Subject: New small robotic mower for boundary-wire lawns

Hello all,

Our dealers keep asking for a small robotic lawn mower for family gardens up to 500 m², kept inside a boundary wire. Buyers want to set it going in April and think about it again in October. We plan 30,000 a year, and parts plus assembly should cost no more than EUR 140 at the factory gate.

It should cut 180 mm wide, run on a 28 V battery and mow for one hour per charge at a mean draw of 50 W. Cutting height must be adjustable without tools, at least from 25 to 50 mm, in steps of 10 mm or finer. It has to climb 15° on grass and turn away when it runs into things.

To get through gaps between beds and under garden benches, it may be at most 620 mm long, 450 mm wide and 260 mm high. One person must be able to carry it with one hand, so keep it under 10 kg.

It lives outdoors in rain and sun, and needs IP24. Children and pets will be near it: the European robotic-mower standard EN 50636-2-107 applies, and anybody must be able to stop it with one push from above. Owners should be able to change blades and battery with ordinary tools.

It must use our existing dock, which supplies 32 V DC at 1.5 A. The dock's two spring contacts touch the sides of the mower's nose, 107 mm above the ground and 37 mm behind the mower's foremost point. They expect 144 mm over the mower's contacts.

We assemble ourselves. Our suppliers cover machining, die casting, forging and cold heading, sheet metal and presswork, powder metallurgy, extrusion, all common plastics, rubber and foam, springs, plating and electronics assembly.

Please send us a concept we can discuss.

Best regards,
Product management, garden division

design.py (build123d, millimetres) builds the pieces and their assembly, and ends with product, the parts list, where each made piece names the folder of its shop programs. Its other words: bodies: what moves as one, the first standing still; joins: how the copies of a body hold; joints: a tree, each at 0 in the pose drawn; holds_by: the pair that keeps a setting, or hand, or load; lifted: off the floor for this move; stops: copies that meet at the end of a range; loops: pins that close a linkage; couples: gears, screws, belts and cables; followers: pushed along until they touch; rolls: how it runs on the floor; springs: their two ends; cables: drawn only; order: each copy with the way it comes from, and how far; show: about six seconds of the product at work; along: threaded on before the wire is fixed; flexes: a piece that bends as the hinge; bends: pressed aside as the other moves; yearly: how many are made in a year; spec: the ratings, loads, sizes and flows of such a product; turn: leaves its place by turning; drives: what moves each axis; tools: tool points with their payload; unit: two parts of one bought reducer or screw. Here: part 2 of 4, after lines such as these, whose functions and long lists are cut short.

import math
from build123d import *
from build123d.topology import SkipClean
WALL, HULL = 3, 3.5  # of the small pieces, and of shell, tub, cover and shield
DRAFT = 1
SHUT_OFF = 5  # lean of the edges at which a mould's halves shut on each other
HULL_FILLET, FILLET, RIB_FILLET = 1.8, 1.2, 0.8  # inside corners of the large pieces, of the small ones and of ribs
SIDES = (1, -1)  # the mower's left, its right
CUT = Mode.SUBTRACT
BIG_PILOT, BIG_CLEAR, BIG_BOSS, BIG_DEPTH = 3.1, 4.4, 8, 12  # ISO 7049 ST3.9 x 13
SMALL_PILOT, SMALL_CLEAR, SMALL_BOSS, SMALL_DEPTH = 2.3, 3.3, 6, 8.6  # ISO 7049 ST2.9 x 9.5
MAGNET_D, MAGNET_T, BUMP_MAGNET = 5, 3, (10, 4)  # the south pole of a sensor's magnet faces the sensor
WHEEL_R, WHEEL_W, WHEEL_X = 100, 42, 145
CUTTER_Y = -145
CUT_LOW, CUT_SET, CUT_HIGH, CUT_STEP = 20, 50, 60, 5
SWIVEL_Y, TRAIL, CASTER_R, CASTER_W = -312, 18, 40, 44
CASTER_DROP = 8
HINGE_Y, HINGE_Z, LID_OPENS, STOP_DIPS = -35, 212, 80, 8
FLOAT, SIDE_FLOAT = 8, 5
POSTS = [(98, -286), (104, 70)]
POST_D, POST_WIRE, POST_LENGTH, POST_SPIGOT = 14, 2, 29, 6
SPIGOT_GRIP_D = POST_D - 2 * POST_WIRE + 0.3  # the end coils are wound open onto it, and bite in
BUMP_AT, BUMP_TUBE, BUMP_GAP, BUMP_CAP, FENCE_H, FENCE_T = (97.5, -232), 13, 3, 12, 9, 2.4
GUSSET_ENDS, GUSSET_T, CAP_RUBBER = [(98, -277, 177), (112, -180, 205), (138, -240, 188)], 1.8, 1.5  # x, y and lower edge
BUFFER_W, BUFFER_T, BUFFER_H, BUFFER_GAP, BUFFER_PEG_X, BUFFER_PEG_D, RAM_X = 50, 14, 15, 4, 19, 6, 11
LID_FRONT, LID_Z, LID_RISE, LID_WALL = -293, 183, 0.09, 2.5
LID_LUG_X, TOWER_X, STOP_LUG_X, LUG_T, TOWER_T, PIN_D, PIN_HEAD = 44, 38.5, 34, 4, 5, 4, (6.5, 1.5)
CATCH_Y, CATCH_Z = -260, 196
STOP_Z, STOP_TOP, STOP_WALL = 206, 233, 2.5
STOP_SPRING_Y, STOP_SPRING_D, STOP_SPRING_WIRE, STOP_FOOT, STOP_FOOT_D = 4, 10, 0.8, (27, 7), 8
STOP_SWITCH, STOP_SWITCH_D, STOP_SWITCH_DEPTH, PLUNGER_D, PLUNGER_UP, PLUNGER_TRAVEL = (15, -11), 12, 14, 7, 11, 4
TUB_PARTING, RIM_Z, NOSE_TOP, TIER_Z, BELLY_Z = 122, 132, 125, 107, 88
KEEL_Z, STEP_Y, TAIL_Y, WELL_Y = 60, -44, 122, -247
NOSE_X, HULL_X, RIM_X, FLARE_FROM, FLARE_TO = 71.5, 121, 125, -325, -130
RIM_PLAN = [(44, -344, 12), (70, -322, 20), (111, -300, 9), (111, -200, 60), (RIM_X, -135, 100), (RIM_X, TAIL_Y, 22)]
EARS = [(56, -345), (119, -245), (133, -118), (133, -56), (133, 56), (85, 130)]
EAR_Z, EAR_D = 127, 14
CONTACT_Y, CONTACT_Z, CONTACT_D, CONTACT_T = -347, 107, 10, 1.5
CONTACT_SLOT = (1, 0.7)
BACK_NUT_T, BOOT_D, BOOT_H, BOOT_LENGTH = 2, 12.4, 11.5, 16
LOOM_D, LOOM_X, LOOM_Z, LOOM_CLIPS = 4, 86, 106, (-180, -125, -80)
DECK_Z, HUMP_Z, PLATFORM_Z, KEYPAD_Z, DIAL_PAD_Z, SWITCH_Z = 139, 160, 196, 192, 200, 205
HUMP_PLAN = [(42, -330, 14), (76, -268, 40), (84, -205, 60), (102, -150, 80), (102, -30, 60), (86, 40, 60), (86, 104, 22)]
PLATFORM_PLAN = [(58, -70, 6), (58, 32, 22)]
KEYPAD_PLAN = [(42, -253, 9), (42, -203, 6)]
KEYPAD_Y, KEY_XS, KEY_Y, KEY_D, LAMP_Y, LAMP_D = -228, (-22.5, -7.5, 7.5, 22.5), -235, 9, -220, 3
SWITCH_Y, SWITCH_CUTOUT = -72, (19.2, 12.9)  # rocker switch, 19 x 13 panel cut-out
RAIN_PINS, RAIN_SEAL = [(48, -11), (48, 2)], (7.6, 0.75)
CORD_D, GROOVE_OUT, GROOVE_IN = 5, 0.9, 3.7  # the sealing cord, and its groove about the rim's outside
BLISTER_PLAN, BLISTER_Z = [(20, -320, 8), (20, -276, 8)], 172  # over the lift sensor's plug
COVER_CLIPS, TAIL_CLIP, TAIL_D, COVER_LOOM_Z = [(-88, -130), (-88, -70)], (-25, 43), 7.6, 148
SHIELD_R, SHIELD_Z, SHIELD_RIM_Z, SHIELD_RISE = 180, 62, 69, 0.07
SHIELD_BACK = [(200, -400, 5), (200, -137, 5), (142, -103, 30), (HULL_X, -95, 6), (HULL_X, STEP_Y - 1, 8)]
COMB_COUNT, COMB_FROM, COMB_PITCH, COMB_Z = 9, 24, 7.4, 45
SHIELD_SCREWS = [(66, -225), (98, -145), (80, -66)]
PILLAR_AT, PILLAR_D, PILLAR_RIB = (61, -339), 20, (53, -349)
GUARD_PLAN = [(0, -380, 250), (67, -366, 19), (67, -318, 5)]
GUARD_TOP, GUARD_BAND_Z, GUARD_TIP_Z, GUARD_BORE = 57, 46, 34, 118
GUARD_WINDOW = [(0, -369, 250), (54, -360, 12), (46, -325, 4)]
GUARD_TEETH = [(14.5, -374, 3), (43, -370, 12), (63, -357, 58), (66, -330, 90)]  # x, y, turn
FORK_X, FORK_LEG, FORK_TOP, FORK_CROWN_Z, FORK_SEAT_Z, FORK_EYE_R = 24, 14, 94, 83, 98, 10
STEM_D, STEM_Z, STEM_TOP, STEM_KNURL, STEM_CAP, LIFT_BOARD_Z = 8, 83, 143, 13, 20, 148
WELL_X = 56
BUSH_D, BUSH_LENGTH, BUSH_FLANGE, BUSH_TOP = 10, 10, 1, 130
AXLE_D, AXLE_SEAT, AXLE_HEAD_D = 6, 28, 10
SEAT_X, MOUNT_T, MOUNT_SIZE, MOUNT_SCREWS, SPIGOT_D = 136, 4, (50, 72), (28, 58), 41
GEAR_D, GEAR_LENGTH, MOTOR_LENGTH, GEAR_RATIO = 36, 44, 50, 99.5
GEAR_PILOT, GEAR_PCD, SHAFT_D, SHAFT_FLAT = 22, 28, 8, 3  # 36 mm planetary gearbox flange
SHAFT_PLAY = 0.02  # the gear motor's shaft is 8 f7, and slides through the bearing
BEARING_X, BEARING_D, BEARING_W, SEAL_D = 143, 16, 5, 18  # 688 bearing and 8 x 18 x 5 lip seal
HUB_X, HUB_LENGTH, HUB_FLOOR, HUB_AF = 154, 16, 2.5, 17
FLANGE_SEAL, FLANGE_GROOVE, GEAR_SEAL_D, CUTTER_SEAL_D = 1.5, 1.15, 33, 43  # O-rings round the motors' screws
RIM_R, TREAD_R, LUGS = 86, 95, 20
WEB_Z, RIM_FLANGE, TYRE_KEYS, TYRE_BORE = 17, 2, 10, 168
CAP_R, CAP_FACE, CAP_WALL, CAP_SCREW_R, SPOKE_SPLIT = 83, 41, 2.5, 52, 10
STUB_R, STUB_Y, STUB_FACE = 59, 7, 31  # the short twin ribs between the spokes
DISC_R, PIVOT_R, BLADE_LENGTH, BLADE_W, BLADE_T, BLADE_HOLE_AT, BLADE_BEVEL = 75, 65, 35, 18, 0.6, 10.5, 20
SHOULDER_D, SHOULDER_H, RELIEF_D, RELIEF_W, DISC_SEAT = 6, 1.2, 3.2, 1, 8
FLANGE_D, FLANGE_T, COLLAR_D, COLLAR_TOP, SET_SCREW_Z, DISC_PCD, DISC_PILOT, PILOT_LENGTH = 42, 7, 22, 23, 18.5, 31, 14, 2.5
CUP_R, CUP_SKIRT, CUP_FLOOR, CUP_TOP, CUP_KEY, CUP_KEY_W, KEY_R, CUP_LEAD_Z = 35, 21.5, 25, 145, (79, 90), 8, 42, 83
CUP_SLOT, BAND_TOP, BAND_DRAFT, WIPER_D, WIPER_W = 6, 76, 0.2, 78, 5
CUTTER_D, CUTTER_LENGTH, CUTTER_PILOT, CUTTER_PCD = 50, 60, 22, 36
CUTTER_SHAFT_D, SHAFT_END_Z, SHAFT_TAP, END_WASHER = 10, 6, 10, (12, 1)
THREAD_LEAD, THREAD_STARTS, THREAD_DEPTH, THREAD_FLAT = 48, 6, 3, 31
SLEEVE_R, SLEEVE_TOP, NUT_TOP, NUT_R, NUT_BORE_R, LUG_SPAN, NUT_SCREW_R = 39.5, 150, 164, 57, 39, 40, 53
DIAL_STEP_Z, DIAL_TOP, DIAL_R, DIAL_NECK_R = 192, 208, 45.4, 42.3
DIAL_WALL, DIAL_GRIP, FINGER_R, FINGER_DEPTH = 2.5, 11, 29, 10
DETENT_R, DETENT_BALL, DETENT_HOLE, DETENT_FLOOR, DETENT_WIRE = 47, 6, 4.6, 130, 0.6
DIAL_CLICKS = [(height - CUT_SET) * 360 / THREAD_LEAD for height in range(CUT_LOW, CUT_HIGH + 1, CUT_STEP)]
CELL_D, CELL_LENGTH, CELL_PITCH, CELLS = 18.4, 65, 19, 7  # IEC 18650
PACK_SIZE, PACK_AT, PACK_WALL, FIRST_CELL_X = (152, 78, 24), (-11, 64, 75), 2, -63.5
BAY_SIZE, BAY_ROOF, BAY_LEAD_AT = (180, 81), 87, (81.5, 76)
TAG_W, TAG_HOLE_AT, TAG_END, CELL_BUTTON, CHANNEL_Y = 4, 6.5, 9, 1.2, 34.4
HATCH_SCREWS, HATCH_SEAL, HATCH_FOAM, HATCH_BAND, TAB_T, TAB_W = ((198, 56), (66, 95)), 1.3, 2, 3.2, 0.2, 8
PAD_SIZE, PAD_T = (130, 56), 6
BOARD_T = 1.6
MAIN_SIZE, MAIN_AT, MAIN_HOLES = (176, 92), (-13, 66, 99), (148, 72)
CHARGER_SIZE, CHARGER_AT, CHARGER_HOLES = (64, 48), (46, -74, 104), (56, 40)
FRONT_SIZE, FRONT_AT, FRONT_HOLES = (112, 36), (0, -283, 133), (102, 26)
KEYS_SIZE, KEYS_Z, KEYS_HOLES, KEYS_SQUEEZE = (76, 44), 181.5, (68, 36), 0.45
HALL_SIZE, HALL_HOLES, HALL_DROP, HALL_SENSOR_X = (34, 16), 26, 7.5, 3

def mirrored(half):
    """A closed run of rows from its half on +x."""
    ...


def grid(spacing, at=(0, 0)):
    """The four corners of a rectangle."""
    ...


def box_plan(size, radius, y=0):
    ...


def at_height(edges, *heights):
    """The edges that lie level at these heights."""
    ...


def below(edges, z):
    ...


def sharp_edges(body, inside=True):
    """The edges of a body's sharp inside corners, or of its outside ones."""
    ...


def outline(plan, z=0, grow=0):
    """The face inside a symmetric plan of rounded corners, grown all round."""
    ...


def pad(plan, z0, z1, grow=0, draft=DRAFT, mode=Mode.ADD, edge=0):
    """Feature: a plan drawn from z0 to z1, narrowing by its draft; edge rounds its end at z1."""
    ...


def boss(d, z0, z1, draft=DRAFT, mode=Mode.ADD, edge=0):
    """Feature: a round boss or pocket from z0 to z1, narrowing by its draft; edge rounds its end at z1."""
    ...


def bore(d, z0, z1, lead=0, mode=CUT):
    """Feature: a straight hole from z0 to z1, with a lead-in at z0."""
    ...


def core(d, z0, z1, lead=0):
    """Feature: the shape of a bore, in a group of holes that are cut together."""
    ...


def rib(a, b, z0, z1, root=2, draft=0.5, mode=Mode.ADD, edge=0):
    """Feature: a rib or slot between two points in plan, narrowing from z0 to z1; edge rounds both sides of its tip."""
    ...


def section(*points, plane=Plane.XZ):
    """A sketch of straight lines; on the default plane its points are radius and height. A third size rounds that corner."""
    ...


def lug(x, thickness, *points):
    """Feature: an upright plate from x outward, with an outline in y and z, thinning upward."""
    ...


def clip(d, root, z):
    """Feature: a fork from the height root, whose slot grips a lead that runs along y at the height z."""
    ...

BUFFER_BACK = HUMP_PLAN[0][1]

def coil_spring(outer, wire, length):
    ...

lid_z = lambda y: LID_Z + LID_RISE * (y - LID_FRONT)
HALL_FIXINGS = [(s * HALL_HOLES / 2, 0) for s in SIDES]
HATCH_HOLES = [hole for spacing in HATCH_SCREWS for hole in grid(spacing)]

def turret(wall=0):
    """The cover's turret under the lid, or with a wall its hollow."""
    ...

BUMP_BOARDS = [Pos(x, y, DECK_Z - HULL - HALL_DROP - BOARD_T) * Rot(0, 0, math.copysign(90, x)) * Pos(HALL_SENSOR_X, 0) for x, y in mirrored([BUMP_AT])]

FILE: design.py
def make_cover():
    roof = DECK_Z - HULL
    with BuildPart() as cover:
        pad(RIM_PLAN, EAR_Z, DECK_Z, 3.4, edge=2)
        pad(HUMP_PLAN, DECK_Z - 1, HUMP_Z, draft=10, edge=5)
        add(turret())
        pad(BLISTER_PLAN, HUMP_Z - 1, BLISTER_Z, draft=5, edge=3)
        pad(PLATFORM_PLAN, HUMP_Z - 1, PLATFORM_Z, 2, 3, edge=3)
        fillet(below(sharp_edges(cover.part), HUMP_Z + 1), HULL_FILLET)
        with Locations(*mirrored(EARS)):
            boss(EAR_D, EAR_Z, DECK_Z - 1)

        # level pads for keypad, dial and main switch
        switch_plan = box_plan((34, 26), 6, SWITCH_Y)
        pad(KEYPAD_PLAN, LID_Z, KEYPAD_Z, 1.5, 3)
        pad(switch_plan, PLATFORM_Z, SWITCH_Z, 0, 3)
        with Locations((0, CUTTER_Y)):
            boss(2 * DIAL_R + 7, LID_Z + 2, DIAL_PAD_Z)

        # hollow, with the groove of the gasket
        with BuildPart(mode=CUT) as underside:
            pad(RIM_PLAN, EAR_Z, roof, GROOVE_OUT)
            with BuildPart(mode=CUT):
                pad(RIM_PLAN, roof, EAR_Z + 2, -GROOVE_IN)
                pad(RIM_PLAN, EAR_Z + 2, roof, -GROOVE_IN - 2, mode=CUT)
            fillet(at_height(underside.edges(), roof), RIB_FILLET)
        pad(HUMP_PLAN, roof - 0.5, HUMP_Z - HULL, 0.4 - HULL, 10, CUT, HULL_FILLET)
        with BuildPart(mode=CUT) as hollow:
            add(turret(HULL))
            fillet(hollow.edges().sort_by(Axis.Z)[-1], HULL_FILLET)
        pad(BLISTER_PLAN, HUMP_Z - HULL - 1, BLISTER_Z - HULL, 0.4 - HULL, 5, CUT, HULL_FILLET)
        pad(PLATFORM_PLAN, HUMP_Z - 5, PLATFORM_Z - HULL, 2.2 - HULL, 3, CUT, HULL_FILLET)
        pad(KEYPAD_PLAN, LID_Z - 4, KEYPAD_Z - HULL, -1.2, 3, CUT, FILLET)
        pad(switch_plan, PLATFORM_Z - 2, SWITCH_Z - 2, 0.1 - HULL, 3, CUT)
        with Locations((0, SWITCH_Y, SWITCH_Z)):
            Box(*SWITCH_CUTOUT, 6, mode=CUT)
        with Locations((0, CUTTER_Y)):  # collar that holds the dial down
            boss(2 * DIAL_R + 6.6, DIAL_PAD_Z - 2, NUT_TOP + WALL + 0.4, 0.5)
            boss(2 * DIAL_R + 1.2, NUT_TOP, DIAL_PAD_Z - HULL, 0.5, CUT)
            fillet([edge for edge in sharp_edges(cover.part) if edge.is_closed and edge.length > 2 * math.pi * DIAL_NECK_R], HULL_FILLET)

        # bosses of the keypad board and the lid's catch, and the dial's index
        with BuildPart():
            with Locations((0, CUTTER_Y)):
                rib((0, DIAL_NECK_R + 1.5), (0, DIAL_R + 2.5), DIAL_PAD_Z, DIAL_PAD_Z + 1, 1.6, 10)
            with Locations(*grid(KEYS_HOLES, (0, KEYPAD_Y))):
                boss(SMALL_BOSS, KEYPAD_Z - HULL, KEYS_Z)
            with Locations((0, CATCH_Y)):
                boss(MAGNET_D + 4, LID_Z + 1, CATCH_Z)

        # hinge towers, rests for the button's toes, stops for the lid's heels
        heel = Vector(0, 11, lid_z(HINGE_Y + 11) - HINGE_Z).rotate(Axis.X, -LID_OPENS) + Vector(0, HINGE_Y, HINGE_Z)
        lean = math.tan(math.radians(90 - LID_OPENS) + math.atan(LID_RISE))  # of the lugs' undersides, with the lid open
        stop_face = [(heel.Y - lean * (z - heel.Z), z) for z in (PLATFORM_Z - 1, heel.Z + 4)]
        with BuildPart():
            for s in SIDES:
                lug(s * TOWER_X, TOWER_T, (HINGE_Y - 6, PLATFORM_Z - 1), (HINGE_Y + 11, PLATFORM_Z - 1), (HINGE_Y + 5, HINGE_Z + 2), (HINGE_Y + 2, HINGE_Z + 5.5),
                    (HINGE_Y - 2, HINGE_Z + 5.5), (HINGE_Y - 5, HINGE_Z + 2))
                rib((s * (STOP_LUG_X + 1.2), HINGE_Y - 7.8), (s * (STOP_LUG_X + 1.2), HINGE_Y - 3.8), PLATFORM_Z - 1, STOP_Z - 0.02, 2.4)
                lug(s * (LID_LUG_X + 1), 3.6, (HINGE_Y - 11, PLATFORM_Z - 1), *stop_face, (HINGE_Y - 11, heel.Z + 4))
            with Locations(Plane.YZ.shift_origin((0, HINGE_Y, HINGE_Z))):
                bore(PIN_D - 0.1, -LID_LUG_X, LID_LUG_X)
            with Locations((0, STOP_SPRING_Y)):
                boss(STOP_SPRING_D - 2 * STOP_SPRING_WIRE - 0.6, PLATFORM_Z, PLATFORM_Z + 6, 3)
                boss(4.6, PLATFORM_Z + 6, PLATFORM_Z, 2, CUT)

        # clips of the cover's loom, pegs of the buffer
        with BuildPart():
            with Locations(*COVER_CLIPS):
                clip(LOOM_D, HUMP_Z - HULL, COVER_LOOM_Z)
            with Locations(TAIL_CLIP):
                clip(TAIL_D, HUMP_Z - HULL, COVER_LOOM_Z)
            with Locations(*mirrored([(BUFFER_PEG_X, BUFFER_BACK - BUFFER_T / 2)])):
                boss(BUFFER_PEG_D + 0.1, DECK_Z, DECK_Z + BUFFER_H - 3, 0.5)
                boss(BUFFER_PEG_D - 3, DECK_Z + BUFFER_H - 3, DECK_Z + 1, DRAFT, CUT)

        # spigots of the posts, fences that end the shell's float, bosses of the Hall boards
        reach, aside = (BUMP_TUBE / 2 + CAP_RUBBER + travel + FENCE_T / 2 for travel in (FLOAT, SIDE_FLOAT))
        with BuildPart():
            with Locations(*mirrored(POSTS)):
                boss(SPIGOT_GRIP_D, DECK_Z, DECK_Z + POST_SPIGOT - 1, 0)
                boss(SPIGOT_GRIP_D, DECK_Z + POST_SPIGOT - 1, DECK_Z + POST_SPIGOT, 30)
                boss(5, DECK_Z + POST_SPIGOT, DECK_Z + 1, 2, CUT)
            for x, y in mirrored([BUMP_AT]):  # open toward the middle, to drain
                out = math.copysign(1, x)
                rib((x + out * aside, y - reach - 1), (x + out * aside, y + reach + 1), DECK_Z - 1, DECK_Z + FENCE_H - 0.5, FENCE_T)
                for s in SIDES:
                    rib((x - out * 8, y + s * reach), (x + out * aside, y + s * reach), DECK_Z - 1, DECK_Z + FENCE_H, FENCE_T)
                    rib((x, y + s * reach), (x, y + s * (reach + 8)), DECK_Z - 1, DECK_Z + FENCE_H - 1, FENCE_T)
            with Locations(*BUMP_BOARDS), Locations(*HALL_FIXINGS):
                boss(SMALL_BOSS, BOARD_T + HALL_DROP, BOARD_T)
            with Locations(*mirrored(POSTS[:1])):
                boss(BIG_BOSS + 0.4, roof, EAR_Z)
                boss(4, EAR_Z, roof, DRAFT, CUT)

        # holes for dial, keys, lamps, catch, rain pins, stop switches and screws
        with BuildPart(mode=CUT):
            with Locations((0, CUTTER_Y)):
                boss(2 * DIAL_R + 2.6, NUT_TOP + WALL + 0.4, NUT_TOP + WALL + 2, 30)  # leads the O-ring in
                core(2 * DIAL_NECK_R + 0.8, DIAL_PAD_Z - HULL, DIAL_PAD_Z)
            with Locations(*((x, KEY_Y) for x in KEY_XS)):
                core(KEY_D + 0.6, KEYPAD_Z - HULL, KEYPAD_Z)
            with Locations(*((x, LAMP_Y) for x in KEY_XS)):
                core(LAMP_D + 0.4, KEYPAD_Z - HULL, KEYPAD_Z)
            with Locations(*grid(KEYS_HOLES, (0, KEYPAD_Y))):
                core(SMALL_PILOT, KEYS_Z, KEYS_Z + SMALL_DEPTH, 0.4)
            with Locations((0, CATCH_Y)):
                core(MAGNET_D + 0.1, CATCH_Z, CATCH_Z - MAGNET_T)
                boss(MAGNET_D - 1, LID_Z - 3, CATCH_Z - MAGNET_T - 2)
            with Locations(*RAIN_PINS):
                core(4.4, PLATFORM_Z - HULL, PLATFORM_Z)
                core(RAIN_SEAL[0], PLATFORM_Z, PLATFORM_Z - RAIN_SEAL[1])
            with Locations(*mirrored([STOP_SWITCH])):
                core(STOP_SWITCH_D + 0.2, PLATFORM_Z - HULL, PLATFORM_Z)
            with Locations(*BUMP_BOARDS), Locations(*HALL_FIXINGS):
                core(SMALL_PILOT, BOARD_T, BOARD_T + SMALL_DEPTH, 0.4)
            with Locations(*mirrored(EARS)):
                boss(8.6, DECK_Z + 1, EAR_Z + HULL)
                core(BIG_CLEAR, EAR_Z, EAR_Z + HULL)
    return cover.part


def make_rim_gasket():
    """Sponge cord, 0.4 wider than its groove, so that it stays in when the cover is lifted."""
    path = outline(RIM_PLAN, 0, (GROOVE_OUT - GROOVE_IN) / 2).wire()
    with BuildPart() as cord:
        with BuildSketch(Plane(path @ 0, z_dir=path % 0)):
            Circle(CORD_D / 2)
        sweep(path=path)
    return cord.part


def shield_body(wall=0):
    """The shield's outside, or with a wall its hollow."""
    z0, rim, top = SHIELD_Z - wall, SHIELD_R - wall, SHIELD_RIM_Z - wall
    plateau = [(NOSE_X - 0.5, PILLAR_AT[1], 4), (NOSE_X - 0.5, FLARE_FROM, 40), (HULL_X - 0.5, FLARE_TO, 120), (HULL_X - 0.5, STEP_Y - 1.5, 8)]
    wing = lambda r: (r, top + (rim - 1.2 - r) * SHIELD_RISE)
    turned = lambda *points: Pos(0, CUTTER_Y) * Solid.revolve(section((0, z0), *points, (0, points[-1][1])), 360, Axis.Z).rotate(Axis.Z, 90)
    with BuildPart() as body:
        add(turned((rim + 40, z0), wing(rim + 40), wing(80)))
        pad(plateau, z0, BELLY_Z - wall, 0.2 - wall)
        if not wall:
            fillet(sharp_edges(body.part), HULL_FILLET)
        add(turned((rim, z0), (rim - 0.3, top - 0.8), (rim - 12, top + 9.6)), mode=Mode.INTERSECT)
        pad(SHIELD_BACK, z0, BELLY_Z, -wall, mode=Mode.INTERSECT)
        pad(plateau, z0, BELLY_Z - wall, 0.2 - wall)
        pad([(WELL_X, -400, 4), (WELL_X, WELL_Y - 5, 30)], BELLY_Z + 1, SHIELD_Z - 5, wall + 0.5, mode=CUT)
        if wall:
            fillet(at_height(body.edges(), BELLY_Z - wall), HULL_FILLET)
    return body.part


def comb_tooth(root):
    return Solid.make_loft([Wire.make_polygon([(r, s * t, z) for r, s in ((r0, 1), (r0, -1), (r1, -1), (r1, 1))])
                            for r0, r1, t, z in ((SHIELD_R - 11, SHIELD_R - 0.8, 2, root), (SHIELD_R - 6, SHIELD_R - 1.6, 1.5, COMB_Z))], ruled=True)


def make_shield():
    with BuildPart() as shield:
        add(shield_body())
        with Locations(*mirrored([PILLAR_AT])):
            boss(PILLAR_D, SHIELD_Z, BELLY_Z)
        for s in SIDES:
            rib((s * PILLAR_AT[0], PILLAR_AT[1]), (s * PILLAR_RIB[0], PILLAR_RIB[1]), SHIELD_Z, BELLY_Z - 0.5, 3, DRAFT)
        add(shield_body(HULL), mode=CUT)
        with Locations(*mirrored([PILLAR_AT])):
            boss(PILLAR_D - 5, SHIELD_Z, BELLY_Z - WALL, DRAFT, CUT)
            boss(BIG_BOSS, BELLY_Z - WALL, SHIELD_Z)
            boss(BIG_PILOT + 0.1, SHIELD_Z, BELLY_Z - HULL, 0.5, CUT)
        with Locations((0, CUTTER_Y)):
            bore(2 * CUP_R + 1.6, BELLY_Z - HULL, BELLY_Z)
            for teeth, root in ((range(1), BELLY_Z - 2), (range(1, COMB_COUNT), SHIELD_RIM_Z - 2)):  # the first hangs from the plateau
                with Locations(*(Rot(0, 0, s * (COMB_FROM + k * COMB_PITCH) - 90) for s in SIDES for k in teeth)):
                    add(comb_tooth(root))
        with Locations(*mirrored(SHIELD_SCREWS)):
            bore(BIG_CLEAR, BELLY_Z - HULL, BELLY_Z)
    return shield.part


def make_nose_guard():
    parting = GUARD_TOP - WALL
    with BuildPart() as guard:
        pad(GUARD_PLAN, parting, GUARD_TOP, draft=3)
        fillet(guard.edges().group_by(Axis.Z)[-1], 2)
        pad(GUARD_PLAN, parting, GUARD_BAND_Z)
        with BuildPart():  # teeth
            for x, y, turn in GUARD_TEETH:
                for s in SIDES:
                    plane = Plane(Pos(s * x, y) * Rot(0, 0, s * turn) * Rot(90, 0, 0))
                    with BuildSketch(plane) as tooth:
                        Polygon(*mirrored([(4, GUARD_TIP_Z), (7.5, GUARD_BAND_Z), (11, GUARD_BAND_Z), (11, GUARD_BAND_Z + 1)]), align=None)
                        fillet([v for v in tooth.vertices() if abs(v.X) < 10], 2.5)
                    extrude(amount=7, both=True)
            pad(GUARD_PLAN, parting, GUARD_TIP_Z, mode=Mode.INTERSECT)
        pad([*GUARD_PLAN[:2], (GUARD_PLAN[2][0], SWIVEL_Y + 20, 5)], GUARD_TIP_Z, parting, -WALL + 0.2, 0.5, CUT)
        with Locations((0, SWIVEL_Y)):
            boss(GUARD_BORE, parting - 1, GUARD_TOP, -3, CUT)
        pad(GUARD_WINDOW, parting - 1, GUARD_TOP, 0, -3, CUT)
        with Locations(*mirrored([PILLAR_AT])):  # hollow feet under the pillars
            boss(13.4, parting, SHIELD_Z)
            boss(8.4, GUARD_TIP_Z, SHIELD_Z - WALL, 0.5, CUT)
            bore(BIG_CLEAR, SHIELD_Z - WALL, SHIELD_Z)
    return guard.part


# Caster
def stem_boss():
    with BuildPart() as body:
        boss(STEM_D + 7, FORK_CROWN_Z + 1, FORK_SEAT_Z)
    return body.part


def fork_body(wall=0):
    """The fork's outside about its swivel, or with a wall the pockets in its legs and crown."""
    foot, top, eye = (CASTER_R + 7 if wall else CASTER_R - FORK_EYE_R), FORK_TOP + wall, FORK_EYE_R - wall
    inner, outer, crown = FORK_X + wall, FORK_X + FORK_LEG - wall, FORK_CROWN_Z + wall
    with BuildPart() as body:
        with BuildSketch(Plane.XZ) as front:
            Polygon((-outer + 1.5, foot), (-inner, foot), (-inner + 1, crown), (inner - 1, crown), (inner, foot), (outer - 1.5, foot), (outer + 0.5, top), (-outer - 0.5, top), align=None)
            fillet([v for v in front.vertices() if abs(v.Y - crown) < 0.1], 4 + wall)
        extrude(amount=40, both=True)
        with BuildSketch(Plane.YZ):
            add(section((-TRAIL - eye, CASTER_R), (-TRAIL + eye, CASTER_R), (13 - wall, crown, 4 * wall), (13.5 - wall, top), (-TRAIL - eye - 1.5, top), plane=Plane.XY))
            with Locations((-TRAIL, CASTER_R)):
                Circle(eye)
        extrude(amount=50, both=True, mode=Mode.INTERSECT)
        if wall:
            rib((-50, 0), (50, 0), CASTER_R, top, wall, mode=CUT)  # web across the crown and down both legs
            rib((0, -50), (0, 50), FORK_CROWN_Z + 1, top, 2.2, mode=CUT)
            add(stem_boss(), mode=CUT)
            fillet([edge for edge in below(sharp_edges(body.part, False), top) if edge.center().Z > foot + 1], FILLET)
            with Locations(Pos(0, -TRAIL, CASTER_R) * Rot(0, 90, 0)):
                bore(2 * FORK_EYE_R - 1, -50, 50)
    return body.part


def make_caster_fork():
    with BuildPart() as fork:
        add(fork_body())
        for x in (FORK_X + 1.4, FORK_X + FORK_LEG - 2.6):  # ribs down the front of each leg
            for s in SIDES:
                rib((s * x, -TRAIL - FORK_EYE_R - 4), (s * x, -TRAIL - FORK_EYE_R + 1), FORK_TOP, CASTER_R + 4, 2.6)
        add(fork_body(2.6), mode=CUT)
        add(stem_boss())
        bore(STEM_D - 0.2, FORK_SEAT_Z, FORK_CROWN_Z - 1, 0.5)
        for s in SIDES:
            with Locations(Pos(0, -TRAIL, CASTER_R) * Rot(0, 90 * s, 0)):
                boss(14, AXLE_SEAT, FORK_X + FORK_LEG, -DRAFT, CUT)
                bore(AXLE_D + 0.1, AXLE_SEAT, FORK_X - 1, 0.4)
    return fork.part


def make_caster_half():
    """One of two like bowls, which pins locate; z runs outward from the seam."""
    half, crown = CASTER_W / 2, 17
    with BuildPart() as bowl:
        boss(2 * CASTER_R, 0, half, 2)
        fillet(bowl.edges().sort_by(Axis.Z)[-1], crown)
        with BuildPart(mode=CUT) as hollow:
            boss(2 * (CASTER_R - WALL), 0, half - WALL, 2)
            fillet(hollow.edges().sort_by(Axis.Z)[-1], crown - WALL)
        boss(AXLE_D + 6, 0, FORK_X - 0.6, -DRAFT)
        with PolarLocations(0, 6):
            rib((AXLE_D / 2 + 1, 0), (24, 0), half - 2, 0, 2.2)
        with Locations((24, 0)):
            boss(4.4, half - 2, 0)
            boss(2.8, 0, -3, 3)
        with Locations((-24, 0)):
            boss(6.6, half - 2, 0)
            boss(3, 0, half - 3.5, 0.6, CUT)
        boss(AXLE_D + 0.25, FORK_X - 0.6, 0, -0.6, CUT)
    return bowl.part


STEM_R = STEM_D / 2 - 0.07
GROOVE_Z, GROOVE_D, GROOVE_W = BUSH_TOP + CASTER_DROP, 7, 0.95  # for DIN 6799 - 7


def make_caster_stem():
    r, groove = STEM_R, GROOVE_D / 2
    with BuildPart() as stem:
        revolve(section((0, STEM_Z), (r - 0.5, STEM_Z), (r, STEM_Z + 0.5), (r, GROOVE_Z), (groove, GROOVE_Z), (groove, GROOVE_Z + GROOVE_W), (r, GROOVE_Z + GROOVE_W),
                        (r, STEM_TOP - 0.5), (r - 0.5, STEM_TOP), (0, STEM_TOP)))
        bore(MAGNET_D + 0.1, STEM_TOP, STEM_TOP - MAGNET_T)
    return stem.part


def hex_socket(across, z, depth):
    """Feature: the socket for a hexagon key, sunk upward from z."""
    extrude(Face(Wire.make_polygon([Vector(across / math.sqrt(3), 0, z).rotate(Axis.Z, 60 * k) for k in range(6)])), depth, dir=(0, 0, 1), mode=CUT)


def make_caster_axle():
    """z runs from under the head."""
    r, head, grip = AXLE_D / 2, AXLE_HEAD_D / 2, 2 * AXLE_SEAT - 1
    with BuildPart() as axle:
        revolve(section((0, -4), (head - 0.5, -4), (head, -3.5), (head, 0), (r, 0), (r, grip - 1), (2.5, grip), (2.5, grip + 8), (2, grip + 8.5), (0, grip + 8.5)))  # M5
        hex_socket(4, -4, 2.5)
    return axle.part


def make_charge_contact():
    with BuildPart() as contact:
        revolve(section((0, -12), (1.6, -12), (2, -11.6), (2, 0), (CONTACT_D / 2, 0), (CONTACT_D / 2, CONTACT_T - 0.5), (CONTACT_D / 2 - 1, CONTACT_T), (0, CONTACT_T)))  # M4
        with Locations((0, 0, CONTACT_T)):  # a screwdriver holds it while its nut is tightened
            Box(2 * CONTACT_D, CONTACT_SLOT[0], 2 * CONTACT_SLOT[1], mode=CUT)
    return contact.part


BOOT_LEAD_Z = BACK_NUT_T + 1.7


def make_terminal_boot():
    """It is filled with grease and pushed over the nuts and the crimp of a charge contact; z = 0 lies on the wall."""
    with BuildPart() as boot:
        boss(BOOT_D, 0, BOOT_H, 2)
        rib((0, 0), (BOOT_LENGTH, 0), 0, BOOT_LEAD_Z + 3.6, 7.4, 2)
        boss(8.8, 0, BOOT_LEAD_Z, 2, CUT)
        boss(7.7, BOOT_LEAD_Z, BOOT_H - CAP_RUBBER, DRAFT, CUT)  # grips the corners of the nut
        rib((0, 0), (BOOT_LENGTH - 2, 0), 0, BOOT_LEAD_Z + 2, 4, DRAFT, CUT)
        rib((0, 0), (BOOT_LENGTH + 1, 0), 0, BOOT_LEAD_Z + 1, 2, DRAFT, CUT)
    return boot.part


# Wheels and their drives; z runs outward along the axle
SOCKET_FROM, SOCKET_TO = HUB_X - WHEEL_X, HUB_X + HUB_LENGTH - WHEEL_X
NUT_SEAT = SOCKET_TO + WALL
SHAFT_SHOULDER, STUD_LENGTH, BEARING_SEAT_D = HUB_X + HUB_LENGTH - HUB_FLOOR - SEAT_X, 15.5, BEARING_D - 0.04

def make_wheel_rim():
    with BuildPart() as rim:
        revolve(section((0, 0), (RIM_R + 3.5, 0), (RIM_R + 3.4, RIM_FLANGE), (RIM_R + 0.7, RIM_FLANGE), (RIM_R, WHEEL_W - 0.5), (RIM_R - 0.5, WHEEL_W), (0, WHEEL_W)))
        with PolarLocations(0, TYRE_KEYS):
            rib((RIM_R - 1, 0), (RIM_R + 2.6, 0), RIM_FLANGE, WHEEL_W / 2, 3, DRAFT)
        boss(2 * CAP_R + 0.7, WHEEL_W, WEB_Z, 0.5, CUT)
        boss(2 * CAP_R + 0.7, 0, WEB_Z - WALL, 0.5, CUT)
        boss(HUB_AF + 9, WEB_Z - WALL, SOCKET_FROM)
        boss(HUB_AF + 9, WEB_Z, NUT_SEAT)
        fillet(at_height(rim.edges(), WEB_Z), 1)  # clear of the cap's hem
        with PolarLocations(0, 12):
            rib((HUB_AF / 2 + 3, 0), (CAP_R + 1.5, 0), WEB_Z - WALL, SOCKET_FROM - 3, 2.2)
        with PolarLocations(CAP_SCREW_R, 3, 60):
            boss(SMALL_BOSS + 0.6, WEB_Z - WALL, SOCKET_FROM - 3)
        fillet(at_height(rim.edges(), WEB_Z - WALL), FILLET)
        with PolarLocations(CAP_SCREW_R, 3, 60):
            bore(SMALL_PILOT, WEB_Z, WEB_Z - SMALL_DEPTH, 0.4)
        with BuildSketch(Plane.XY.offset(SOCKET_TO)):
            RegularPolygon(HUB_AF / 2 + 0.05, 6, major_radius=False)
        extrude(amount=-SOCKET_TO, taper=-0.5, mode=CUT)
        bore(6.6, NUT_SEAT, SOCKET_TO)
    return rim.part


def make_tyre():
    """Its bore is moulded undersize, and stretches over the rim."""
    with BuildPart() as tyre:
        revolve(section((RIM_R + 3.8, 0), (TREAD_R - 1.5, 0), (TREAD_R - 0.4, 1.5), (TREAD_R, WHEEL_W / 2), (TREAD_R - 0.4, WHEEL_W - 1.5), (TREAD_R - 1.5, WHEEL_W),
                        (RIM_R + 0.2, WHEEL_W), (TYRE_BORE / 2, WHEEL_W - 3), (TYRE_BORE / 2 + 0.7, RIM_FLANGE), (RIM_R + 3.7, RIM_FLANGE)))
        for start, edge in ((0, 1), (180 / LUGS, WHEEL_W - 1)):  # two staggered rows
            lug = Solid.make_loft([Wire.make_polygon([(TREAD_R - 2, 7.5 - less, z), (TREAD_R - 2, less - 7.5, z), (WHEEL_R - less, less - 5, z), (WHEEL_R - less, 5 - less, z)])
                                   for z, less in ((WHEEL_W / 2, 0), (edge, 0.4))], ruled=True)
            with PolarLocations(0, LUGS, start):
                add(lug)
        with PolarLocations(0, TYRE_KEYS):
            rib((RIM_R - 3, 0), (RIM_R + 2.6, 0), RIM_FLANGE, WHEEL_W / 2, 3, DRAFT, CUT)
    return tyre.part


def cap_body(wall=0):
    """The cap's outside, or with a wall the hollow behind it."""
    floor, face, cove = WEB_Z + CAP_WALL - wall, CAP_FACE - wall, 1 if wall else 0
    with BuildPart() as body:
        revolve(section((0, WEB_Z - 2 * wall), (CAP_R - 0.8 - wall, WEB_Z - 2 * wall), (CAP_R - 1.1 - wall, face, cove), (CAP_R - 8 + wall, face, cove),
                        (CAP_R - 18 + wall, floor), (25 - wall, floor), (21 - wall, face, cove), (0, face)))
        with PolarLocations(0, 3), Locations(*(Pos(0, 4 * s) * Rot(0, 0, SPOKE_SPLIT * s) for s in SIDES)):
            rib((12, 0), (CAP_R - 6, 0), WEB_Z - wall, face - 0.5, 10.5 - 2 * wall, 4, edge=cove)
        with PolarLocations(0, 3, 60), Locations((0, STUB_Y), (0, -STUB_Y)):
            rib((STUB_R + wall, 0), (CAP_R - 6, 0), WEB_Z - wall, STUB_FACE - wall, 9.5 - 2 * wall, 4, edge=cove)
    return body.part


def make_wheel_cap():
    with BuildPart() as cap:
        add(cap_body())
        fillet(at_height(cap.edges(), WEB_Z + CAP_WALL), FILLET)
        add(cap_body(CAP_WALL), mode=CUT)
        with PolarLocations(CAP_SCREW_R, 3, 60):
            bore(SMALL_CLEAR, WEB_Z, WEB_Z + CAP_WALL)
    return cap.part


def flatted(d, flat):
    """The section of a shaft with one flat toward +x."""
    with BuildSketch() as shape:
        Circle(d / 2)
        with Locations((flat, 0)):
            Rectangle(d, d, align=(Align.MIN, Align.CENTER), mode=CUT)
    return shape.sketch


def make_wheel_hub():
    with BuildPart() as hub:
        with BuildSketch() as hexagon:
            RegularPolygon(HUB_AF / 2, 6, major_radius=False)
            fillet(hexagon.vertices(), 1)
        extrude(amount=HUB_LENGTH)
        extrude(flatted(SHAFT_D + 0.1, SHAFT_FLAT + 0.05), HUB_LENGTH - HUB_FLOOR, mode=CUT)
        bore(6.05, 0, HUB_LENGTH)  # the wheel nut clamps the floor against the shaft's shoulder
    return hub.part


def make_motor_mount():
    """z = 0 is the face that the gearbox is bolted to."""
    seat = BEARING_X - SEAT_X
    with BuildPart() as mount:
        pad(box_plan(MOUNT_SIZE, 9), 0, MOUNT_T, draft=2)
        boss(SPIGOT_D + 0.1, 0, -8, 0.5)
        chamfer(mount.edges().sort_by(Axis.Z)[0], 0.6)
        boss(GEAR_D + 1, -8, FLANGE_GROOVE, DRAFT, CUT)
        boss(GEAR_SEAL_D - 0.2, FLANGE_GROOVE, 0)
        boss(SEAL_D + 4.2, MOUNT_T, seat + 2 * BEARING_W)
        with PolarLocations(0, 4):
            rib((BEARING_D / 2 + 1, 0), (20, 0), MOUNT_T, MOUNT_T + 4, 2.4)
        bore(GEAR_PILOT + 0.1, 0, 2, 0.3)
        bore(SEAL_D, seat + 2 * BEARING_W, seat + BEARING_W, 0.4)  # both seats are bored after moulding
        bore(BEARING_SEAT_D, seat + BEARING_W, seat, 0.4)
        boss(BEARING_D - 2, seat, 2, DRAFT, CUT)
        with PolarLocations(GEAR_PCD / 2, 4, 45):
            bore(3.4, 0, MOUNT_T)
        with Locations(*grid(MOUNT_SCREWS)):
            bore(BIG_CLEAR, 0, MOUNT_T)
    return mount.part


def make_gearbox():
    with BuildPart() as case:
        boss(GEAR_D, -GEAR_LENGTH, 0, 0)
        boss(GEAR_PILOT, 0, 1.8, 0)
        bore(GEAR_D - 6, -GEAR_LENGTH, -12)
        bore(SHAFT_D + 0.1, -12, 1.8)
        with PolarLocations(GEAR_PCD / 2, 4, 45):
            bore(3, 0, -7)
    return case.part


def make_gearbox_output():
    """The three planet carriers, and the flatted shaft with its M6 end."""
    flat_from, flat_to, d = HUB_X - SEAT_X - 0.5, SHAFT_SHOULDER, SHAFT_D - SHAFT_PLAY
    with BuildPart() as output:
        boss(d, -GEAR_LENGTH + 12, flat_from, 0)
        for stage in range(3):
            z = -GEAR_LENGTH + 1 + stage * 10.3
            boss(GEAR_D - 7, z + 7.8, z + 10.3, 0)
            with PolarLocations(9, 3, 60 * stage):
                boss(11, z, z + 7.8, 0)
        extrude(flatted(d, SHAFT_FLAT).moved(Pos(0, 0, flat_from)), flat_to - flat_from)
        boss(6, flat_to, flat_to + STUD_LENGTH, 0)
        bore(7, -GEAR_LENGTH, -GEAR_LENGTH + 8.8)
    return output.part


def motor_case(d, length, rotor, shaft):
    """A brushless motor's can with its stator, from its flange at z = 0 downward."""
    with BuildPart() as case:
        boss(d, -length, 0, 0)
        chamfer(case.edges().sort_by(Axis.Z)[0], 1)
        bore(rotor + 1, -length + 8, -6)
        bore(shaft + 0.1, -length + 2, 0)
    return case.part


def make_wheel_motor():
    return motor_case(GEAR_D, MOTOR_LENGTH, 16, 4)


def make_wheel_rotor():
    with BuildPart() as rotor:
        boss(4, -MOTOR_LENGTH + 2.2, 1, 0)
        boss(16, -MOTOR_LENGTH + 8.2, -6.2, 0)
        boss(6.8, 1, 8.5, 0)  # sun pinion
    return rotor.part


# Cutter and its height drive; z = 0 is the underside of the blades, but the floor for the height nut and dial
MOTOR_SEAT = CUP_FLOOR + WALL
THREAD_PITCH = THREAD_LEAD / THREAD_STARTS
LUG_Z = (SLEEVE_TOP + NUT_TOP) / 2


def thread_arc(r0, w0, r1, w1, span):
    """A trapezoid, w0 high at radius r0 and w1 at r1, swept along the thread's helix to either side of +x."""
    turns = [span * (k / 8 - 0.5) for k in range(9)]
    profile = section((r0, -w0 / 2), (r1, -w1 / 2), (r1, w1 / 2), (r0, w0 / 2)).wire()
    return Solid.make_loft([Pos(0, 0, turn * THREAD_LEAD / 360) * Rot(0, 0, turn) * profile for turn in turns])


def make_motor_cup():
    # The thread stops short of the parting, which runs through the keys.
    first = LUG_Z - CUT_SET - 2.5 * THREAD_PITCH
    arc = thread_arc(CUP_R - 0.5, 5.1, CUP_R + THREAD_DEPTH, 1.6, 140)
    with BuildPart() as thread:
        with Locations(*(Pos(0, 0, first + k * THREAD_PITCH) * Rot(0, 0, 90 * s) for k in range(1, 8) for s in SIDES)):
            add(arc)
        with Locations((0, 0, CUP_KEY[1])):
            Box(2 * THREAD_FLAT, 100, CUP_TOP - 1 - CUP_KEY[1], align=(Align.CENTER, Align.CENTER, Align.MIN), mode=Mode.INTERSECT)
    with BuildPart() as cup:
        boss(2 * CUP_R, BAND_TOP, CUP_TOP, BAND_DRAFT / 2)
        boss(2 * CUP_R, BAND_TOP, CUP_SKIRT, BAND_DRAFT)  # the seal's band has no parting line
        chamfer(cup.edges().sort_by(Axis.Z)[0], 0.8)
        add(thread.part)
        for s in SIDES:  # each key is two blades
            with Locations(*(Pos(0, 0, z) * Rot(90 * way, 0, 0) for z in (CUP_KEY[0] + WALL / 2, CUP_KEY[1] - WALL / 2) for way in SIDES)):
                rib((s * (CUP_R - 2), 0), (s * KEY_R, 0), 0, CUP_KEY_W / 2, WALL, DRAFT)
        boss(2 * CUP_R - 4.4, CUP_TOP, MOTOR_SEAT, 0.5, CUT, FILLET)
        boss(2 * CUP_R - 5, CUP_SKIRT, CUP_FLOOR, 3, CUT, FILLET)
        bore(CUTTER_SEAL_D + 3.8, MOTOR_SEAT, MOTOR_SEAT - FLANGE_GROOVE)
        boss(CUTTER_SEAL_D - 0.2, MOTOR_SEAT - FLANGE_GROOVE, MOTOR_SEAT)
        bore(CUTTER_PILOT + 0.1, MOTOR_SEAT, CUP_FLOOR, 0.4)
        with PolarLocations(CUTTER_PCD / 2, 4, 45):
            bore(4.5, CUP_FLOOR, MOTOR_SEAT)
        with Locations(Rot(90, 0, 0)):  # the motor's lead drops into this slot with its plug on
            rib((0, CUP_LEAD_Z - 3), (0, CUP_TOP + 2), -KEY_R, 5 - CUP_R, CUP_SLOT, DRAFT, CUT)
    return cup.part


def lug_finger():
    """The relief under one lug of the height nut, which the mould's lower half fills."""
    half = math.radians(LUG_SPAN / 2 + 2)
    with BuildPart() as finger:
        r0, r1 = CUP_R - 4, NUT_BORE_R + 1.4
        with BuildSketch(Plane.XY.offset(SLEEVE_TOP - 1)):
            Circle(r1)
            Polygon((r0, -r0 * math.tan(half)), (50, -50 * math.tan(half)), (50, 50 * math.tan(half)), (r0, r0 * math.tan(half)), align=None, mode=Mode.INTERSECT)
        extrude(amount=NUT_TOP - SLEEVE_TOP, taper=SHUT_OFF)
        split(bisect_by=Plane((0, 0, LUG_Z), (1, 0, 0), (0, -THREAD_LEAD / (2 * math.pi * NUT_BORE_R), 1)), keep=Keep.BOTTOM)
    return finger.part


def make_height_nut():
    flange = SLEEVE_TOP + WALL
    with BuildPart() as nut:
        boss(2 * NUT_R, SLEEVE_TOP, flange, 2)
        boss(2 * NUT_BORE_R + 6.6, flange, NUT_TOP)
        with PolarLocations(NUT_SCREW_R, 3, 90):
            boss(SMALL_BOSS + 0.4, flange, NUT_TOP)
            boss(SMALL_PILOT + 0.1, NUT_TOP, flange - 1, 0.6, CUT)
        boss(2 * NUT_BORE_R + 0.4, NUT_TOP, SLEEVE_TOP, DRAFT, CUT)
        with PolarLocations(0, THREAD_STARTS, 30):
            add(lug_finger(), mode=CUT)
            add(thread_arc(CUP_R + 0.3, 3.1, NUT_BORE_R + 1.2, 6.6, LUG_SPAN).moved(Pos(0, 0, LUG_Z)))
        with Locations(*(Rot(0, 0, turn) * Pos(0, -DETENT_R) for turn in DIAL_CLICKS)):
            bore(DETENT_HOLE, SLEEVE_TOP, flange)
    return nut.part


def finger_wells(wall=0):
    """The two hollows beside the dial's grip, grown by a wall."""
    floor = DIAL_TOP - FINGER_DEPTH - wall
    with BuildPart() as wells:
        boss(2 * (FINGER_R + wall), DIAL_TOP, floor, 5)
        rib((0, -DIAL_R), (0, DIAL_R), floor, DIAL_TOP, DIAL_GRIP - 2 * wall, 3, CUT)
        fillet(below(sharp_edges(wells.part, False), DIAL_TOP), FILLET + wall)
    return wells.part


def make_height_dial():
    roof, step = DIAL_TOP - DIAL_WALL, DIAL_STEP_Z - DIAL_WALL
    with BuildPart() as dial:
        revolve(section((0, NUT_TOP), (NUT_R, NUT_TOP), (NUT_R - 0.1, NUT_TOP + WALL), (DIAL_R + 0.2, NUT_TOP + WALL, FILLET), (DIAL_R - 0.1, DIAL_STEP_Z),
                        (DIAL_NECK_R, DIAL_STEP_Z, FILLET), (DIAL_NECK_R - 0.2, DIAL_TOP, 1.5), (0, DIAL_TOP)))
        add(finger_wells(), mode=CUT)
        with BuildPart(mode=CUT) as hollow:
            revolve(section((0, NUT_TOP), (DIAL_R - 2.7, NUT_TOP), (DIAL_R - 2.95, step, FILLET), (DIAL_NECK_R - 2.7, step, FILLET), (DIAL_NECK_R - 2.9, roof), (0, roof)))
            add(finger_wells(DIAL_WALL), mode=CUT)
            fillet(at_height(hollow.edges(), roof), FILLET)
        with PolarLocations(NUT_SCREW_R, 3, 90):
            bore(SMALL_CLEAR, NUT_TOP, NUT_TOP + WALL)
        for k, turn in enumerate(DIAL_CLICKS):  # scale: a long tick every 10 mm
            with Locations(Rot(0, 0, turn)):
                rib((0, DIAL_NECK_R - (6 if k % 2 else 10)), (0, DIAL_NECK_R - 2), DIAL_TOP + 0.1, DIAL_TOP - 0.5, 1.4, 10, CUT)
    return dial.part


DETENT_Z = SLEEVE_TOP - math.sqrt((DETENT_BALL / 2) ** 2 - (DETENT_HOLE / 2) ** 2)
DETENT_LENGTH = DETENT_Z - DETENT_FLOOR - 2.1


def make_detent_spring():
    return coil_spring(DETENT_BALL - 0.5, DETENT_WIRE, DETENT_LENGTH)


def make_cutter_motor():
    """z = 0 is its flange; the shaft points along +z."""
    with BuildPart() as case:
        add(motor_case(CUTTER_D, CUTTER_LENGTH, 24, CUTTER_SHAFT_D))
        boss(CUTTER_PILOT, 0, 2, 0)
        bore(CUTTER_SHAFT_D + 0.1, 0, 2)
        with PolarLocations(CUTTER_PCD / 2, 4, 45):
            bore(4, 0, -8)
    return case.part


def make_cutter_rotor():
    """A screw in the shaft's end draws the hub against its shoulder, and the cutter turns the way that tightens it; the set screw stands in a short flat."""
    shoulder, end = MOTOR_SEAT - COLLAR_TOP, MOTOR_SEAT - SHAFT_END_Z
    with BuildPart() as rotor:
        boss(CUTTER_SHAFT_D, -CUTTER_LENGTH + 2.2, shoulder, 0)
        boss(24, -CUTTER_LENGTH + 8.2, -6.2, 0)
        boss(SHAFT_D, shoulder, end, 0)
        chamfer(rotor.edges().sort_by(Axis.Z)[-1], 0.4)
        with Locations((SHAFT_FLAT, 0, MOTOR_SEAT - SET_SCREW_Z)):
            Box(SHAFT_D, SHAFT_D, 5, align=(Align.MIN, Align.CENTER, Align.CENTER), mode=CUT)
        bore(4, end, end - SHAFT_TAP)  # M4
    return rotor.part


def make_cutter_hub():
    flange_top, nose = DISC_SEAT + FLANGE_T, DISC_SEAT - PILOT_LENGTH
    with BuildPart() as hub:
        revolve(section((0, nose), (DISC_PILOT / 2 - 0.5, nose), (DISC_PILOT / 2, nose + 0.5), (DISC_PILOT / 2, DISC_SEAT), (FLANGE_D / 2 - 0.5, DISC_SEAT), (FLANGE_D / 2, DISC_SEAT + 0.5),
                        (FLANGE_D / 2, flange_top - 0.5), (FLANGE_D / 2 - 0.5, flange_top), (COLLAR_D / 2, flange_top), (COLLAR_D / 2, COLLAR_TOP - 0.5), (COLLAR_D / 2 - 0.5, COLLAR_TOP), (0, COLLAR_TOP)))
        bore(SHAFT_D + 0.02, COLLAR_TOP, nose, 0.4)
        with PolarLocations(DISC_PCD / 2, 3, 60):
            bore(4, DISC_SEAT, flange_top)  # M4
        with Locations(Pos(0, 0, SET_SCREW_Z) * Rot(0, 90, 0)):
            bore(4, COLLAR_D / 2, 0)  # M4
    return hub.part


def make_cutter_disc():
    under = SHOULDER_H + 0.8
    with BuildPart() as disc:
        revolve(section((DISC_PILOT / 2 + 0.05, DISC_SEAT - WALL), (32, DISC_SEAT - WALL), (40, under), (DISC_R, under), (DISC_R - 0.2, under + 5), (DISC_R - 2.2, under + 5), (DISC_R - 2.5, under + WALL),
                        (41, under + WALL), (33, DISC_SEAT), (30.7, DISC_SEAT), (30.4, CUP_FLOOR - 1.5), (28.6, CUP_FLOOR - 1.5), (28.3, DISC_SEAT),
                        (DISC_PILOT / 2 + 0.55, DISC_SEAT), (DISC_PILOT / 2 + 0.05, DISC_SEAT - 0.5)))
        with PolarLocations(0, 6):
            rib((34, 0), (DISC_R - 1.5, 0), under + 2.5, under + 5, 2)
        with PolarLocations(PIVOT_R, 3):
            boss(11, under, SHOULDER_H, 10)
            boss(11, under + 1, SHOULDER_H + 8)
            bore(5, SHOULDER_H, SHOULDER_H + 8)  # M4 insert
        with PolarLocations(DISC_PCD / 2, 3, 60):
            bore(4.5, DISC_SEAT - WALL, DISC_SEAT)
    return disc.part


def make_blade():
    run = BLADE_T / math.tan(math.radians(BLADE_BEVEL))
    with BuildPart() as blade:
        with BuildSketch() as blank:
            with Locations((BLADE_LENGTH / 2 - BLADE_HOLE_AT, 0)):
                RectangleRounded(BLADE_LENGTH, BLADE_W, 1)
            Circle(SHOULDER_D / 2 + 0.15, mode=CUT)
        extrude(amount=BLADE_T)
        for s in SIDES:
            extrude(section((s * BLADE_W / 2, 0), (s * BLADE_W / 2, BLADE_T), (s * (BLADE_W / 2 - run), BLADE_T), plane=Plane.YZ), BLADE_LENGTH, both=True, mode=CUT)
    return blade.part


def make_blade_screw():
    """z = 0 is the face of the head that the blade lies on."""
    with BuildPart() as screw:
        revolve(section((0, -2.6), (4, -2.6), (5, -1.6), (5, 0), (SHOULDER_D / 2, 0), (SHOULDER_D / 2, SHOULDER_H),
                        (RELIEF_D / 2, SHOULDER_H), (RELIEF_D / 2, SHOULDER_H + RELIEF_W), (2, SHOULDER_H + RELIEF_W), (2, SHOULDER_H + 6.6), (1.6, SHOULDER_H + 7), (0, SHOULDER_H + 7)))  # M4
        hex_socket(3, -2.6, 2)
    return screw.part


# Battery, about the middle of the pack
CELL_XS = [FIRST_CELL_X + k * CELL_PITCH for k in range(CELLS)]
MODULE_SIZE, MODULE_X = (7, 50, 18), 68


def make_battery_case():
    """One of two like halves, with a channel for the wires along each end of the cells; z runs outward from the seam."""
    length, width, height = PACK_SIZE
    floor = height / 2 - PACK_WALL
    with BuildPart() as case:
        pad(box_plan((length, width), 4), 0, height / 2, edge=PACK_WALL + 1)
        with BuildPart(mode=CUT) as hollow:
            pad(box_plan((length, width), 4), 0, floor, -PACK_WALL)
            rib((-length / 2 + 8, width / 2 - PACK_WALL - 0.3), (length / 2 - 8, width / 2 - PACK_WALL - 0.3), 0, floor, 1.6, -0.5, CUT)  # carries the lip
            fillet(at_height(hollow.edges(), floor), 1)
        for s in SIDES:  # cradles for the cells and the protection module
            rib((-length / 2 + 1, 20 * s), (length / 2 - 1, 20 * s), floor, 4, 1.6)
            rib((MODULE_X - 2, s * (MODULE_SIZE[1] / 2 + 0.9)), (length / 2 - 1, s * (MODULE_SIZE[1] / 2 + 0.9)), floor, 4, 1.6)
        for x in CELL_XS:
            with Locations(Pos(x, 0, 0) * Rot(90, 0, 0)):
                bore(CELL_D + 0.4, -25, 25)
        for k, x in enumerate(CELL_XS[1:]):  # stops on the cans' bottoms, clear of links and wires
            rib((x + 5.5, (-1) ** k * (CELL_LENGTH / 2 + 0.1)), (x + 5.5, (-1) ** k * (width / 2 - 1)), floor, 4.6, 1.6)
        with Locations((MODULE_X, 0)):
            Box(MODULE_SIZE[0] + 0.2, MODULE_SIZE[1], MODULE_SIZE[2] + 0.1, mode=CUT)
        with Locations(Rot(0, 90, 0)):
            bore(5.4, length / 2 - 3, length / 2 + 1)
        rib((-length / 2 + 8, width / 2 - PACK_WALL - 0.6), (length / 2 - 8, width / 2 - PACK_WALL - 0.6), 0, -1.5, 1, 3)  # lip along one side, which enters the other half
    return case.part


LINK_PLAN = [((CELL_PITCH + TAB_W) / 2, -TAB_W / 2, 1), ((CELL_PITCH + TAB_W) / 2, TAB_W / 2, 1), (TAG_W / 2, TAB_W / 2, 1), (TAG_W / 2, TAG_END, 1)]
END_TAB_PLAN = [(TAB_W / 2, -TAB_W / 2, 1), (TAB_W / 2, TAG_END, 1)]
TAP_HOLE, LEAD_HOLE = 1.2, 2


def make_cell_link():
    """Its tag takes a sense wire of the protection module."""
    with BuildPart() as link:
        with BuildSketch():
            add(outline(LINK_PLAN))
            with Locations((0, TAG_HOLE_AT)):
                Circle(TAP_HOLE / 2, mode=CUT)
        extrude(amount=TAB_T, dir=(0, 0, 1))
    return link.part


def make_end_tab():
    with BuildPart() as tab:
        with BuildSketch():
            add(outline(END_TAB_PLAN))
            with Locations((0, TAG_HOLE_AT)):
                Circle(LEAD_HOLE / 2, mode=CUT)
        extrude(amount=TAB_T, dir=(0, 0, 1))
    return tab.part


HATCH_PLAN = box_plan((HATCH_SCREWS[0][0] + 14, HATCH_SCREWS[1][1] + 11), 8)


def make_hatch():
    """z = 0 is its inner face."""
    with BuildPart() as hatch:
        pad(HATCH_PLAN, 0, -WALL, draft=3)
        chamfer(hatch.edges().group_by(Axis.Z)[0], 1)
        with BuildPart():  # spigot
            pad(box_plan(BAY_SIZE, 6), 0, HATCH_SEAL + 2.5, -0.4, 3)
            pad(box_plan(BAY_SIZE, 6), HATCH_SEAL + 2.5, 0, -2.2, 3, CUT)
        with Locations(*HATCH_HOLES):
            boss(7, 0, HATCH_SEAL, 3)
            bore(BIG_CLEAR, -WALL, HATCH_SEAL)
    return hatch.part


def make_hatch_gasket():
    with BuildPart() as gasket:
        extrude(outline(box_plan(BAY_SIZE, 6), 0, HATCH_BAND), HATCH_FOAM)
        extrude(outline(box_plan(BAY_SIZE, 6), 0, 0.2), HATCH_FOAM, mode=CUT)
    return gasket.part


def make_battery_pad():
    with BuildPart() as foam:
        extrude(outline(box_plan(PAD_SIZE, 6)), PAD_T)
    return foam.part


def make_keypad():
    """z = 0 lies on the board; the lamps shine through its small studs."""
    top, mat = KEYPAD_Z - HULL - KEYS_Z, box_plan((KEYS_HOLES[0] - 8, 32), 4)
    with BuildPart() as keypad:
        pad(mat, -KEYS_SQUEEZE, top + KEYS_SQUEEZE)  # the rim seals against the cover
        pad(mat, -KEYS_SQUEEZE, top - 1.2, -1.8, mode=CUT)
        pad(mat, top + KEYS_SQUEEZE, top, -1.4, 10, CUT)
        with Locations(*((x, KEY_Y - KEYPAD_Y) for x in KEY_XS)):
            boss(KEY_D, top, top + HULL + 1.5, 3)
            boss(4, top - 1.2, 5.4, 3)
        with Locations(*((x, LAMP_Y - KEYPAD_Y) for x in KEY_XS)):
            boss(LAMP_D, top, top + HULL, 3)
    return keypad.part


# Circuit boards
def board(size, holes):
    with BuildPart() as card:
        with BuildSketch():
            RectangleRounded(*size, 3)
            with Locations(*holes):
                Circle(1.6, mode=CUT)
        extrude(amount=BOARD_T)
    return card.part


MAIN_FIXINGS = [*grid(MAIN_HOLES), *((0, s * MAIN_HOLES[1] / 2) for s in SIDES)]


def make_main_board():
    return board(MAIN_SIZE, MAIN_FIXINGS)


def make_charger_board():
    return board(CHARGER_SIZE, grid(CHARGER_HOLES))


def make_front_board():
    return board(FRONT_SIZE, grid(FRONT_HOLES))


def make_keypad_board():
    return board(KEYS_SIZE, grid(KEYS_HOLES))


def make_hall_board():
    return board(HALL_SIZE, HALL_FIXINGS)


# Standard parts
def pan_screw(d, length, head, height, tip):
    with BuildPart() as screw:
        revolve(section((0, -length), (tip[0] / 2, -length), (d / 2, tip[1] - length), (d / 2, 0), (head / 2, 0), (head / 2, 0.55 * height), (0.32 * head, height), (0, height)))
        with PolarLocations(0, 2, 0, 180):
            rib((-0.26 * head, 0), (0.26 * head, 0), height, 0.3 * height, 0.22 * d, 5, CUT)
    return screw.part


def make_big_screw():
    return pan_screw(3.9, 13, 7.4, 3.2, (0.8, 3.1))


def make_small_screw():
    return pan_screw(2.9, 9.5, 5.5, 2.4, (0.6, 2.3))


def make_gear_screw():
    return pan_screw(3, 10, 5.6, 2.4, (2.3, 0.4))


def make_button_screw():
    with BuildPart() as screw:
        revolve(section((0, -10), (1.55, -10), (2, -9.5), (2, 0), (3.8, 0), (3.8, 0.4), (3, 1.4), (1.6, 2.2), (0, 2.2)))
        hex_socket(2.5, 0.8, 1.4)
    return screw.part


def make_set_screw():
    with BuildPart() as screw:
        revolve(section((0, -8), (1.55, -8), (2, -7.5), (2, 0), (0, 0)))
        hex_socket(2, -2, 2)
    return screw.part


def nut(d, across, height, collar=0):
    with BuildPart() as body:
        with BuildSketch():
            RegularPolygon(across / 2, 6, major_radius=False)
        extrude(amount=height)
        if collar:
            boss(0.94 * across, height, height + collar, 20)
        bore(d, 0, height + collar)
    return body.part


def make_wheel_nut():
    return nut(6, 10, 5.2, 1.8)


def make_axle_nut():
    return nut(5, 8, 4.4, 1.5)


def make_terminal_nut():
    return nut(4, 7, 3.2, 1.8)


def make_back_nut():
    return nut(4, 7, BACK_NUT_T)


def sleeve(inner, outer, z0, z1):
    with BuildPart() as body:
        boss(outer, z0, z1, 0)
        bore(inner, z0, z1)
    return body.part


def make_wheel_washer():
    return sleeve(6.4, 12, 0, 1.6)


def make_end_washer():
    return sleeve(4.3, END_WASHER[0], 0, END_WASHER[1])


def make_cell_ring():
    return sleeve(8, 17.5, 0, 0.3)


def make_insert():
    """Drawn at the size of its hole; the knurl, which melts into the boss, is left off"""
    return sleeve(4, 5, -6, 0)


def make_bearing_inner():
    return sleeve(SHAFT_D, 10.6, 0, BEARING_W)


def make_bearing_outer():
    with BuildPart() as race:
        revolve(section((6.7, 0), (BEARING_D / 2, 0), (BEARING_D / 2, BEARING_W), (6.7, BEARING_W), (6.7, BEARING_W - 0.3), (5.35, BEARING_W - 0.3), (5.35, 0.3), (6.7, 0.3)))
    return race.part


def make_lip_seal():
    r = SHAFT_D / 2
    with BuildPart() as seal:
        revolve(section((SEAL_D / 2 - 1.5, 0), (SEAL_D / 2 + 0.1, 0), (SEAL_D / 2 + 0.1, BEARING_W), (r + 0.6, BEARING_W), (r - 0.2, 1.5), (r + 1, 0.8), (r + 1.6, BEARING_W - 1.2), (SEAL_D / 2 - 1.5, BEARING_W - 1.2)))
    return seal.part


def make_bush():
    with BuildPart() as bush:
        boss(15, 0, BUSH_FLANGE, 0)
        boss(BUSH_D + 0.04, BUSH_FLANGE, BUSH_LENGTH, 0)
        bore(STEM_D + 0.06, 0, BUSH_LENGTH)
    return bush.part


def make_stem_clip():
    with BuildPart() as clip:
        add(sleeve(GROOVE_D, 14, 0, 0.9))
        with Locations((7, 0)):
            Box(14, 5.8, 2, mode=CUT)
    return clip.part


def o_ring(inner, cord):
    with BuildPart() as seal:
        Torus((inner + cord) / 2, cord / 2)
    return seal.part


def make_mount_seal():
    return o_ring(SPIGOT_D, 2)


def make_cup_seal():
    """As fitted: when free, the lip stands 1 inside the cup's radius, and follows it off centre."""
    r, back = CUP_R, WIPER_D / 2 + 0.2
    with BuildPart() as seal:
        revolve(section((back - 1.4, 0), (back, 0), (back, WIPER_W), (r + 0.8, WIPER_W), (r - 0.5, 1.2), (r + 0.8, 0.5), (r + 1.7, WIPER_W - 1.5), (back - 1.4, WIPER_W - 1.5)))
    return seal.part


def make_dial_seal():
    return o_ring(84, 4)


def make_gearbox_seal():
    return o_ring(GEAR_SEAL_D, FLANGE_SEAL)


def make_motor_seal():
    return o_ring(CUTTER_SEAL_D, FLANGE_SEAL)


def make_rain_pin_seal():
    return o_ring(5, 1)
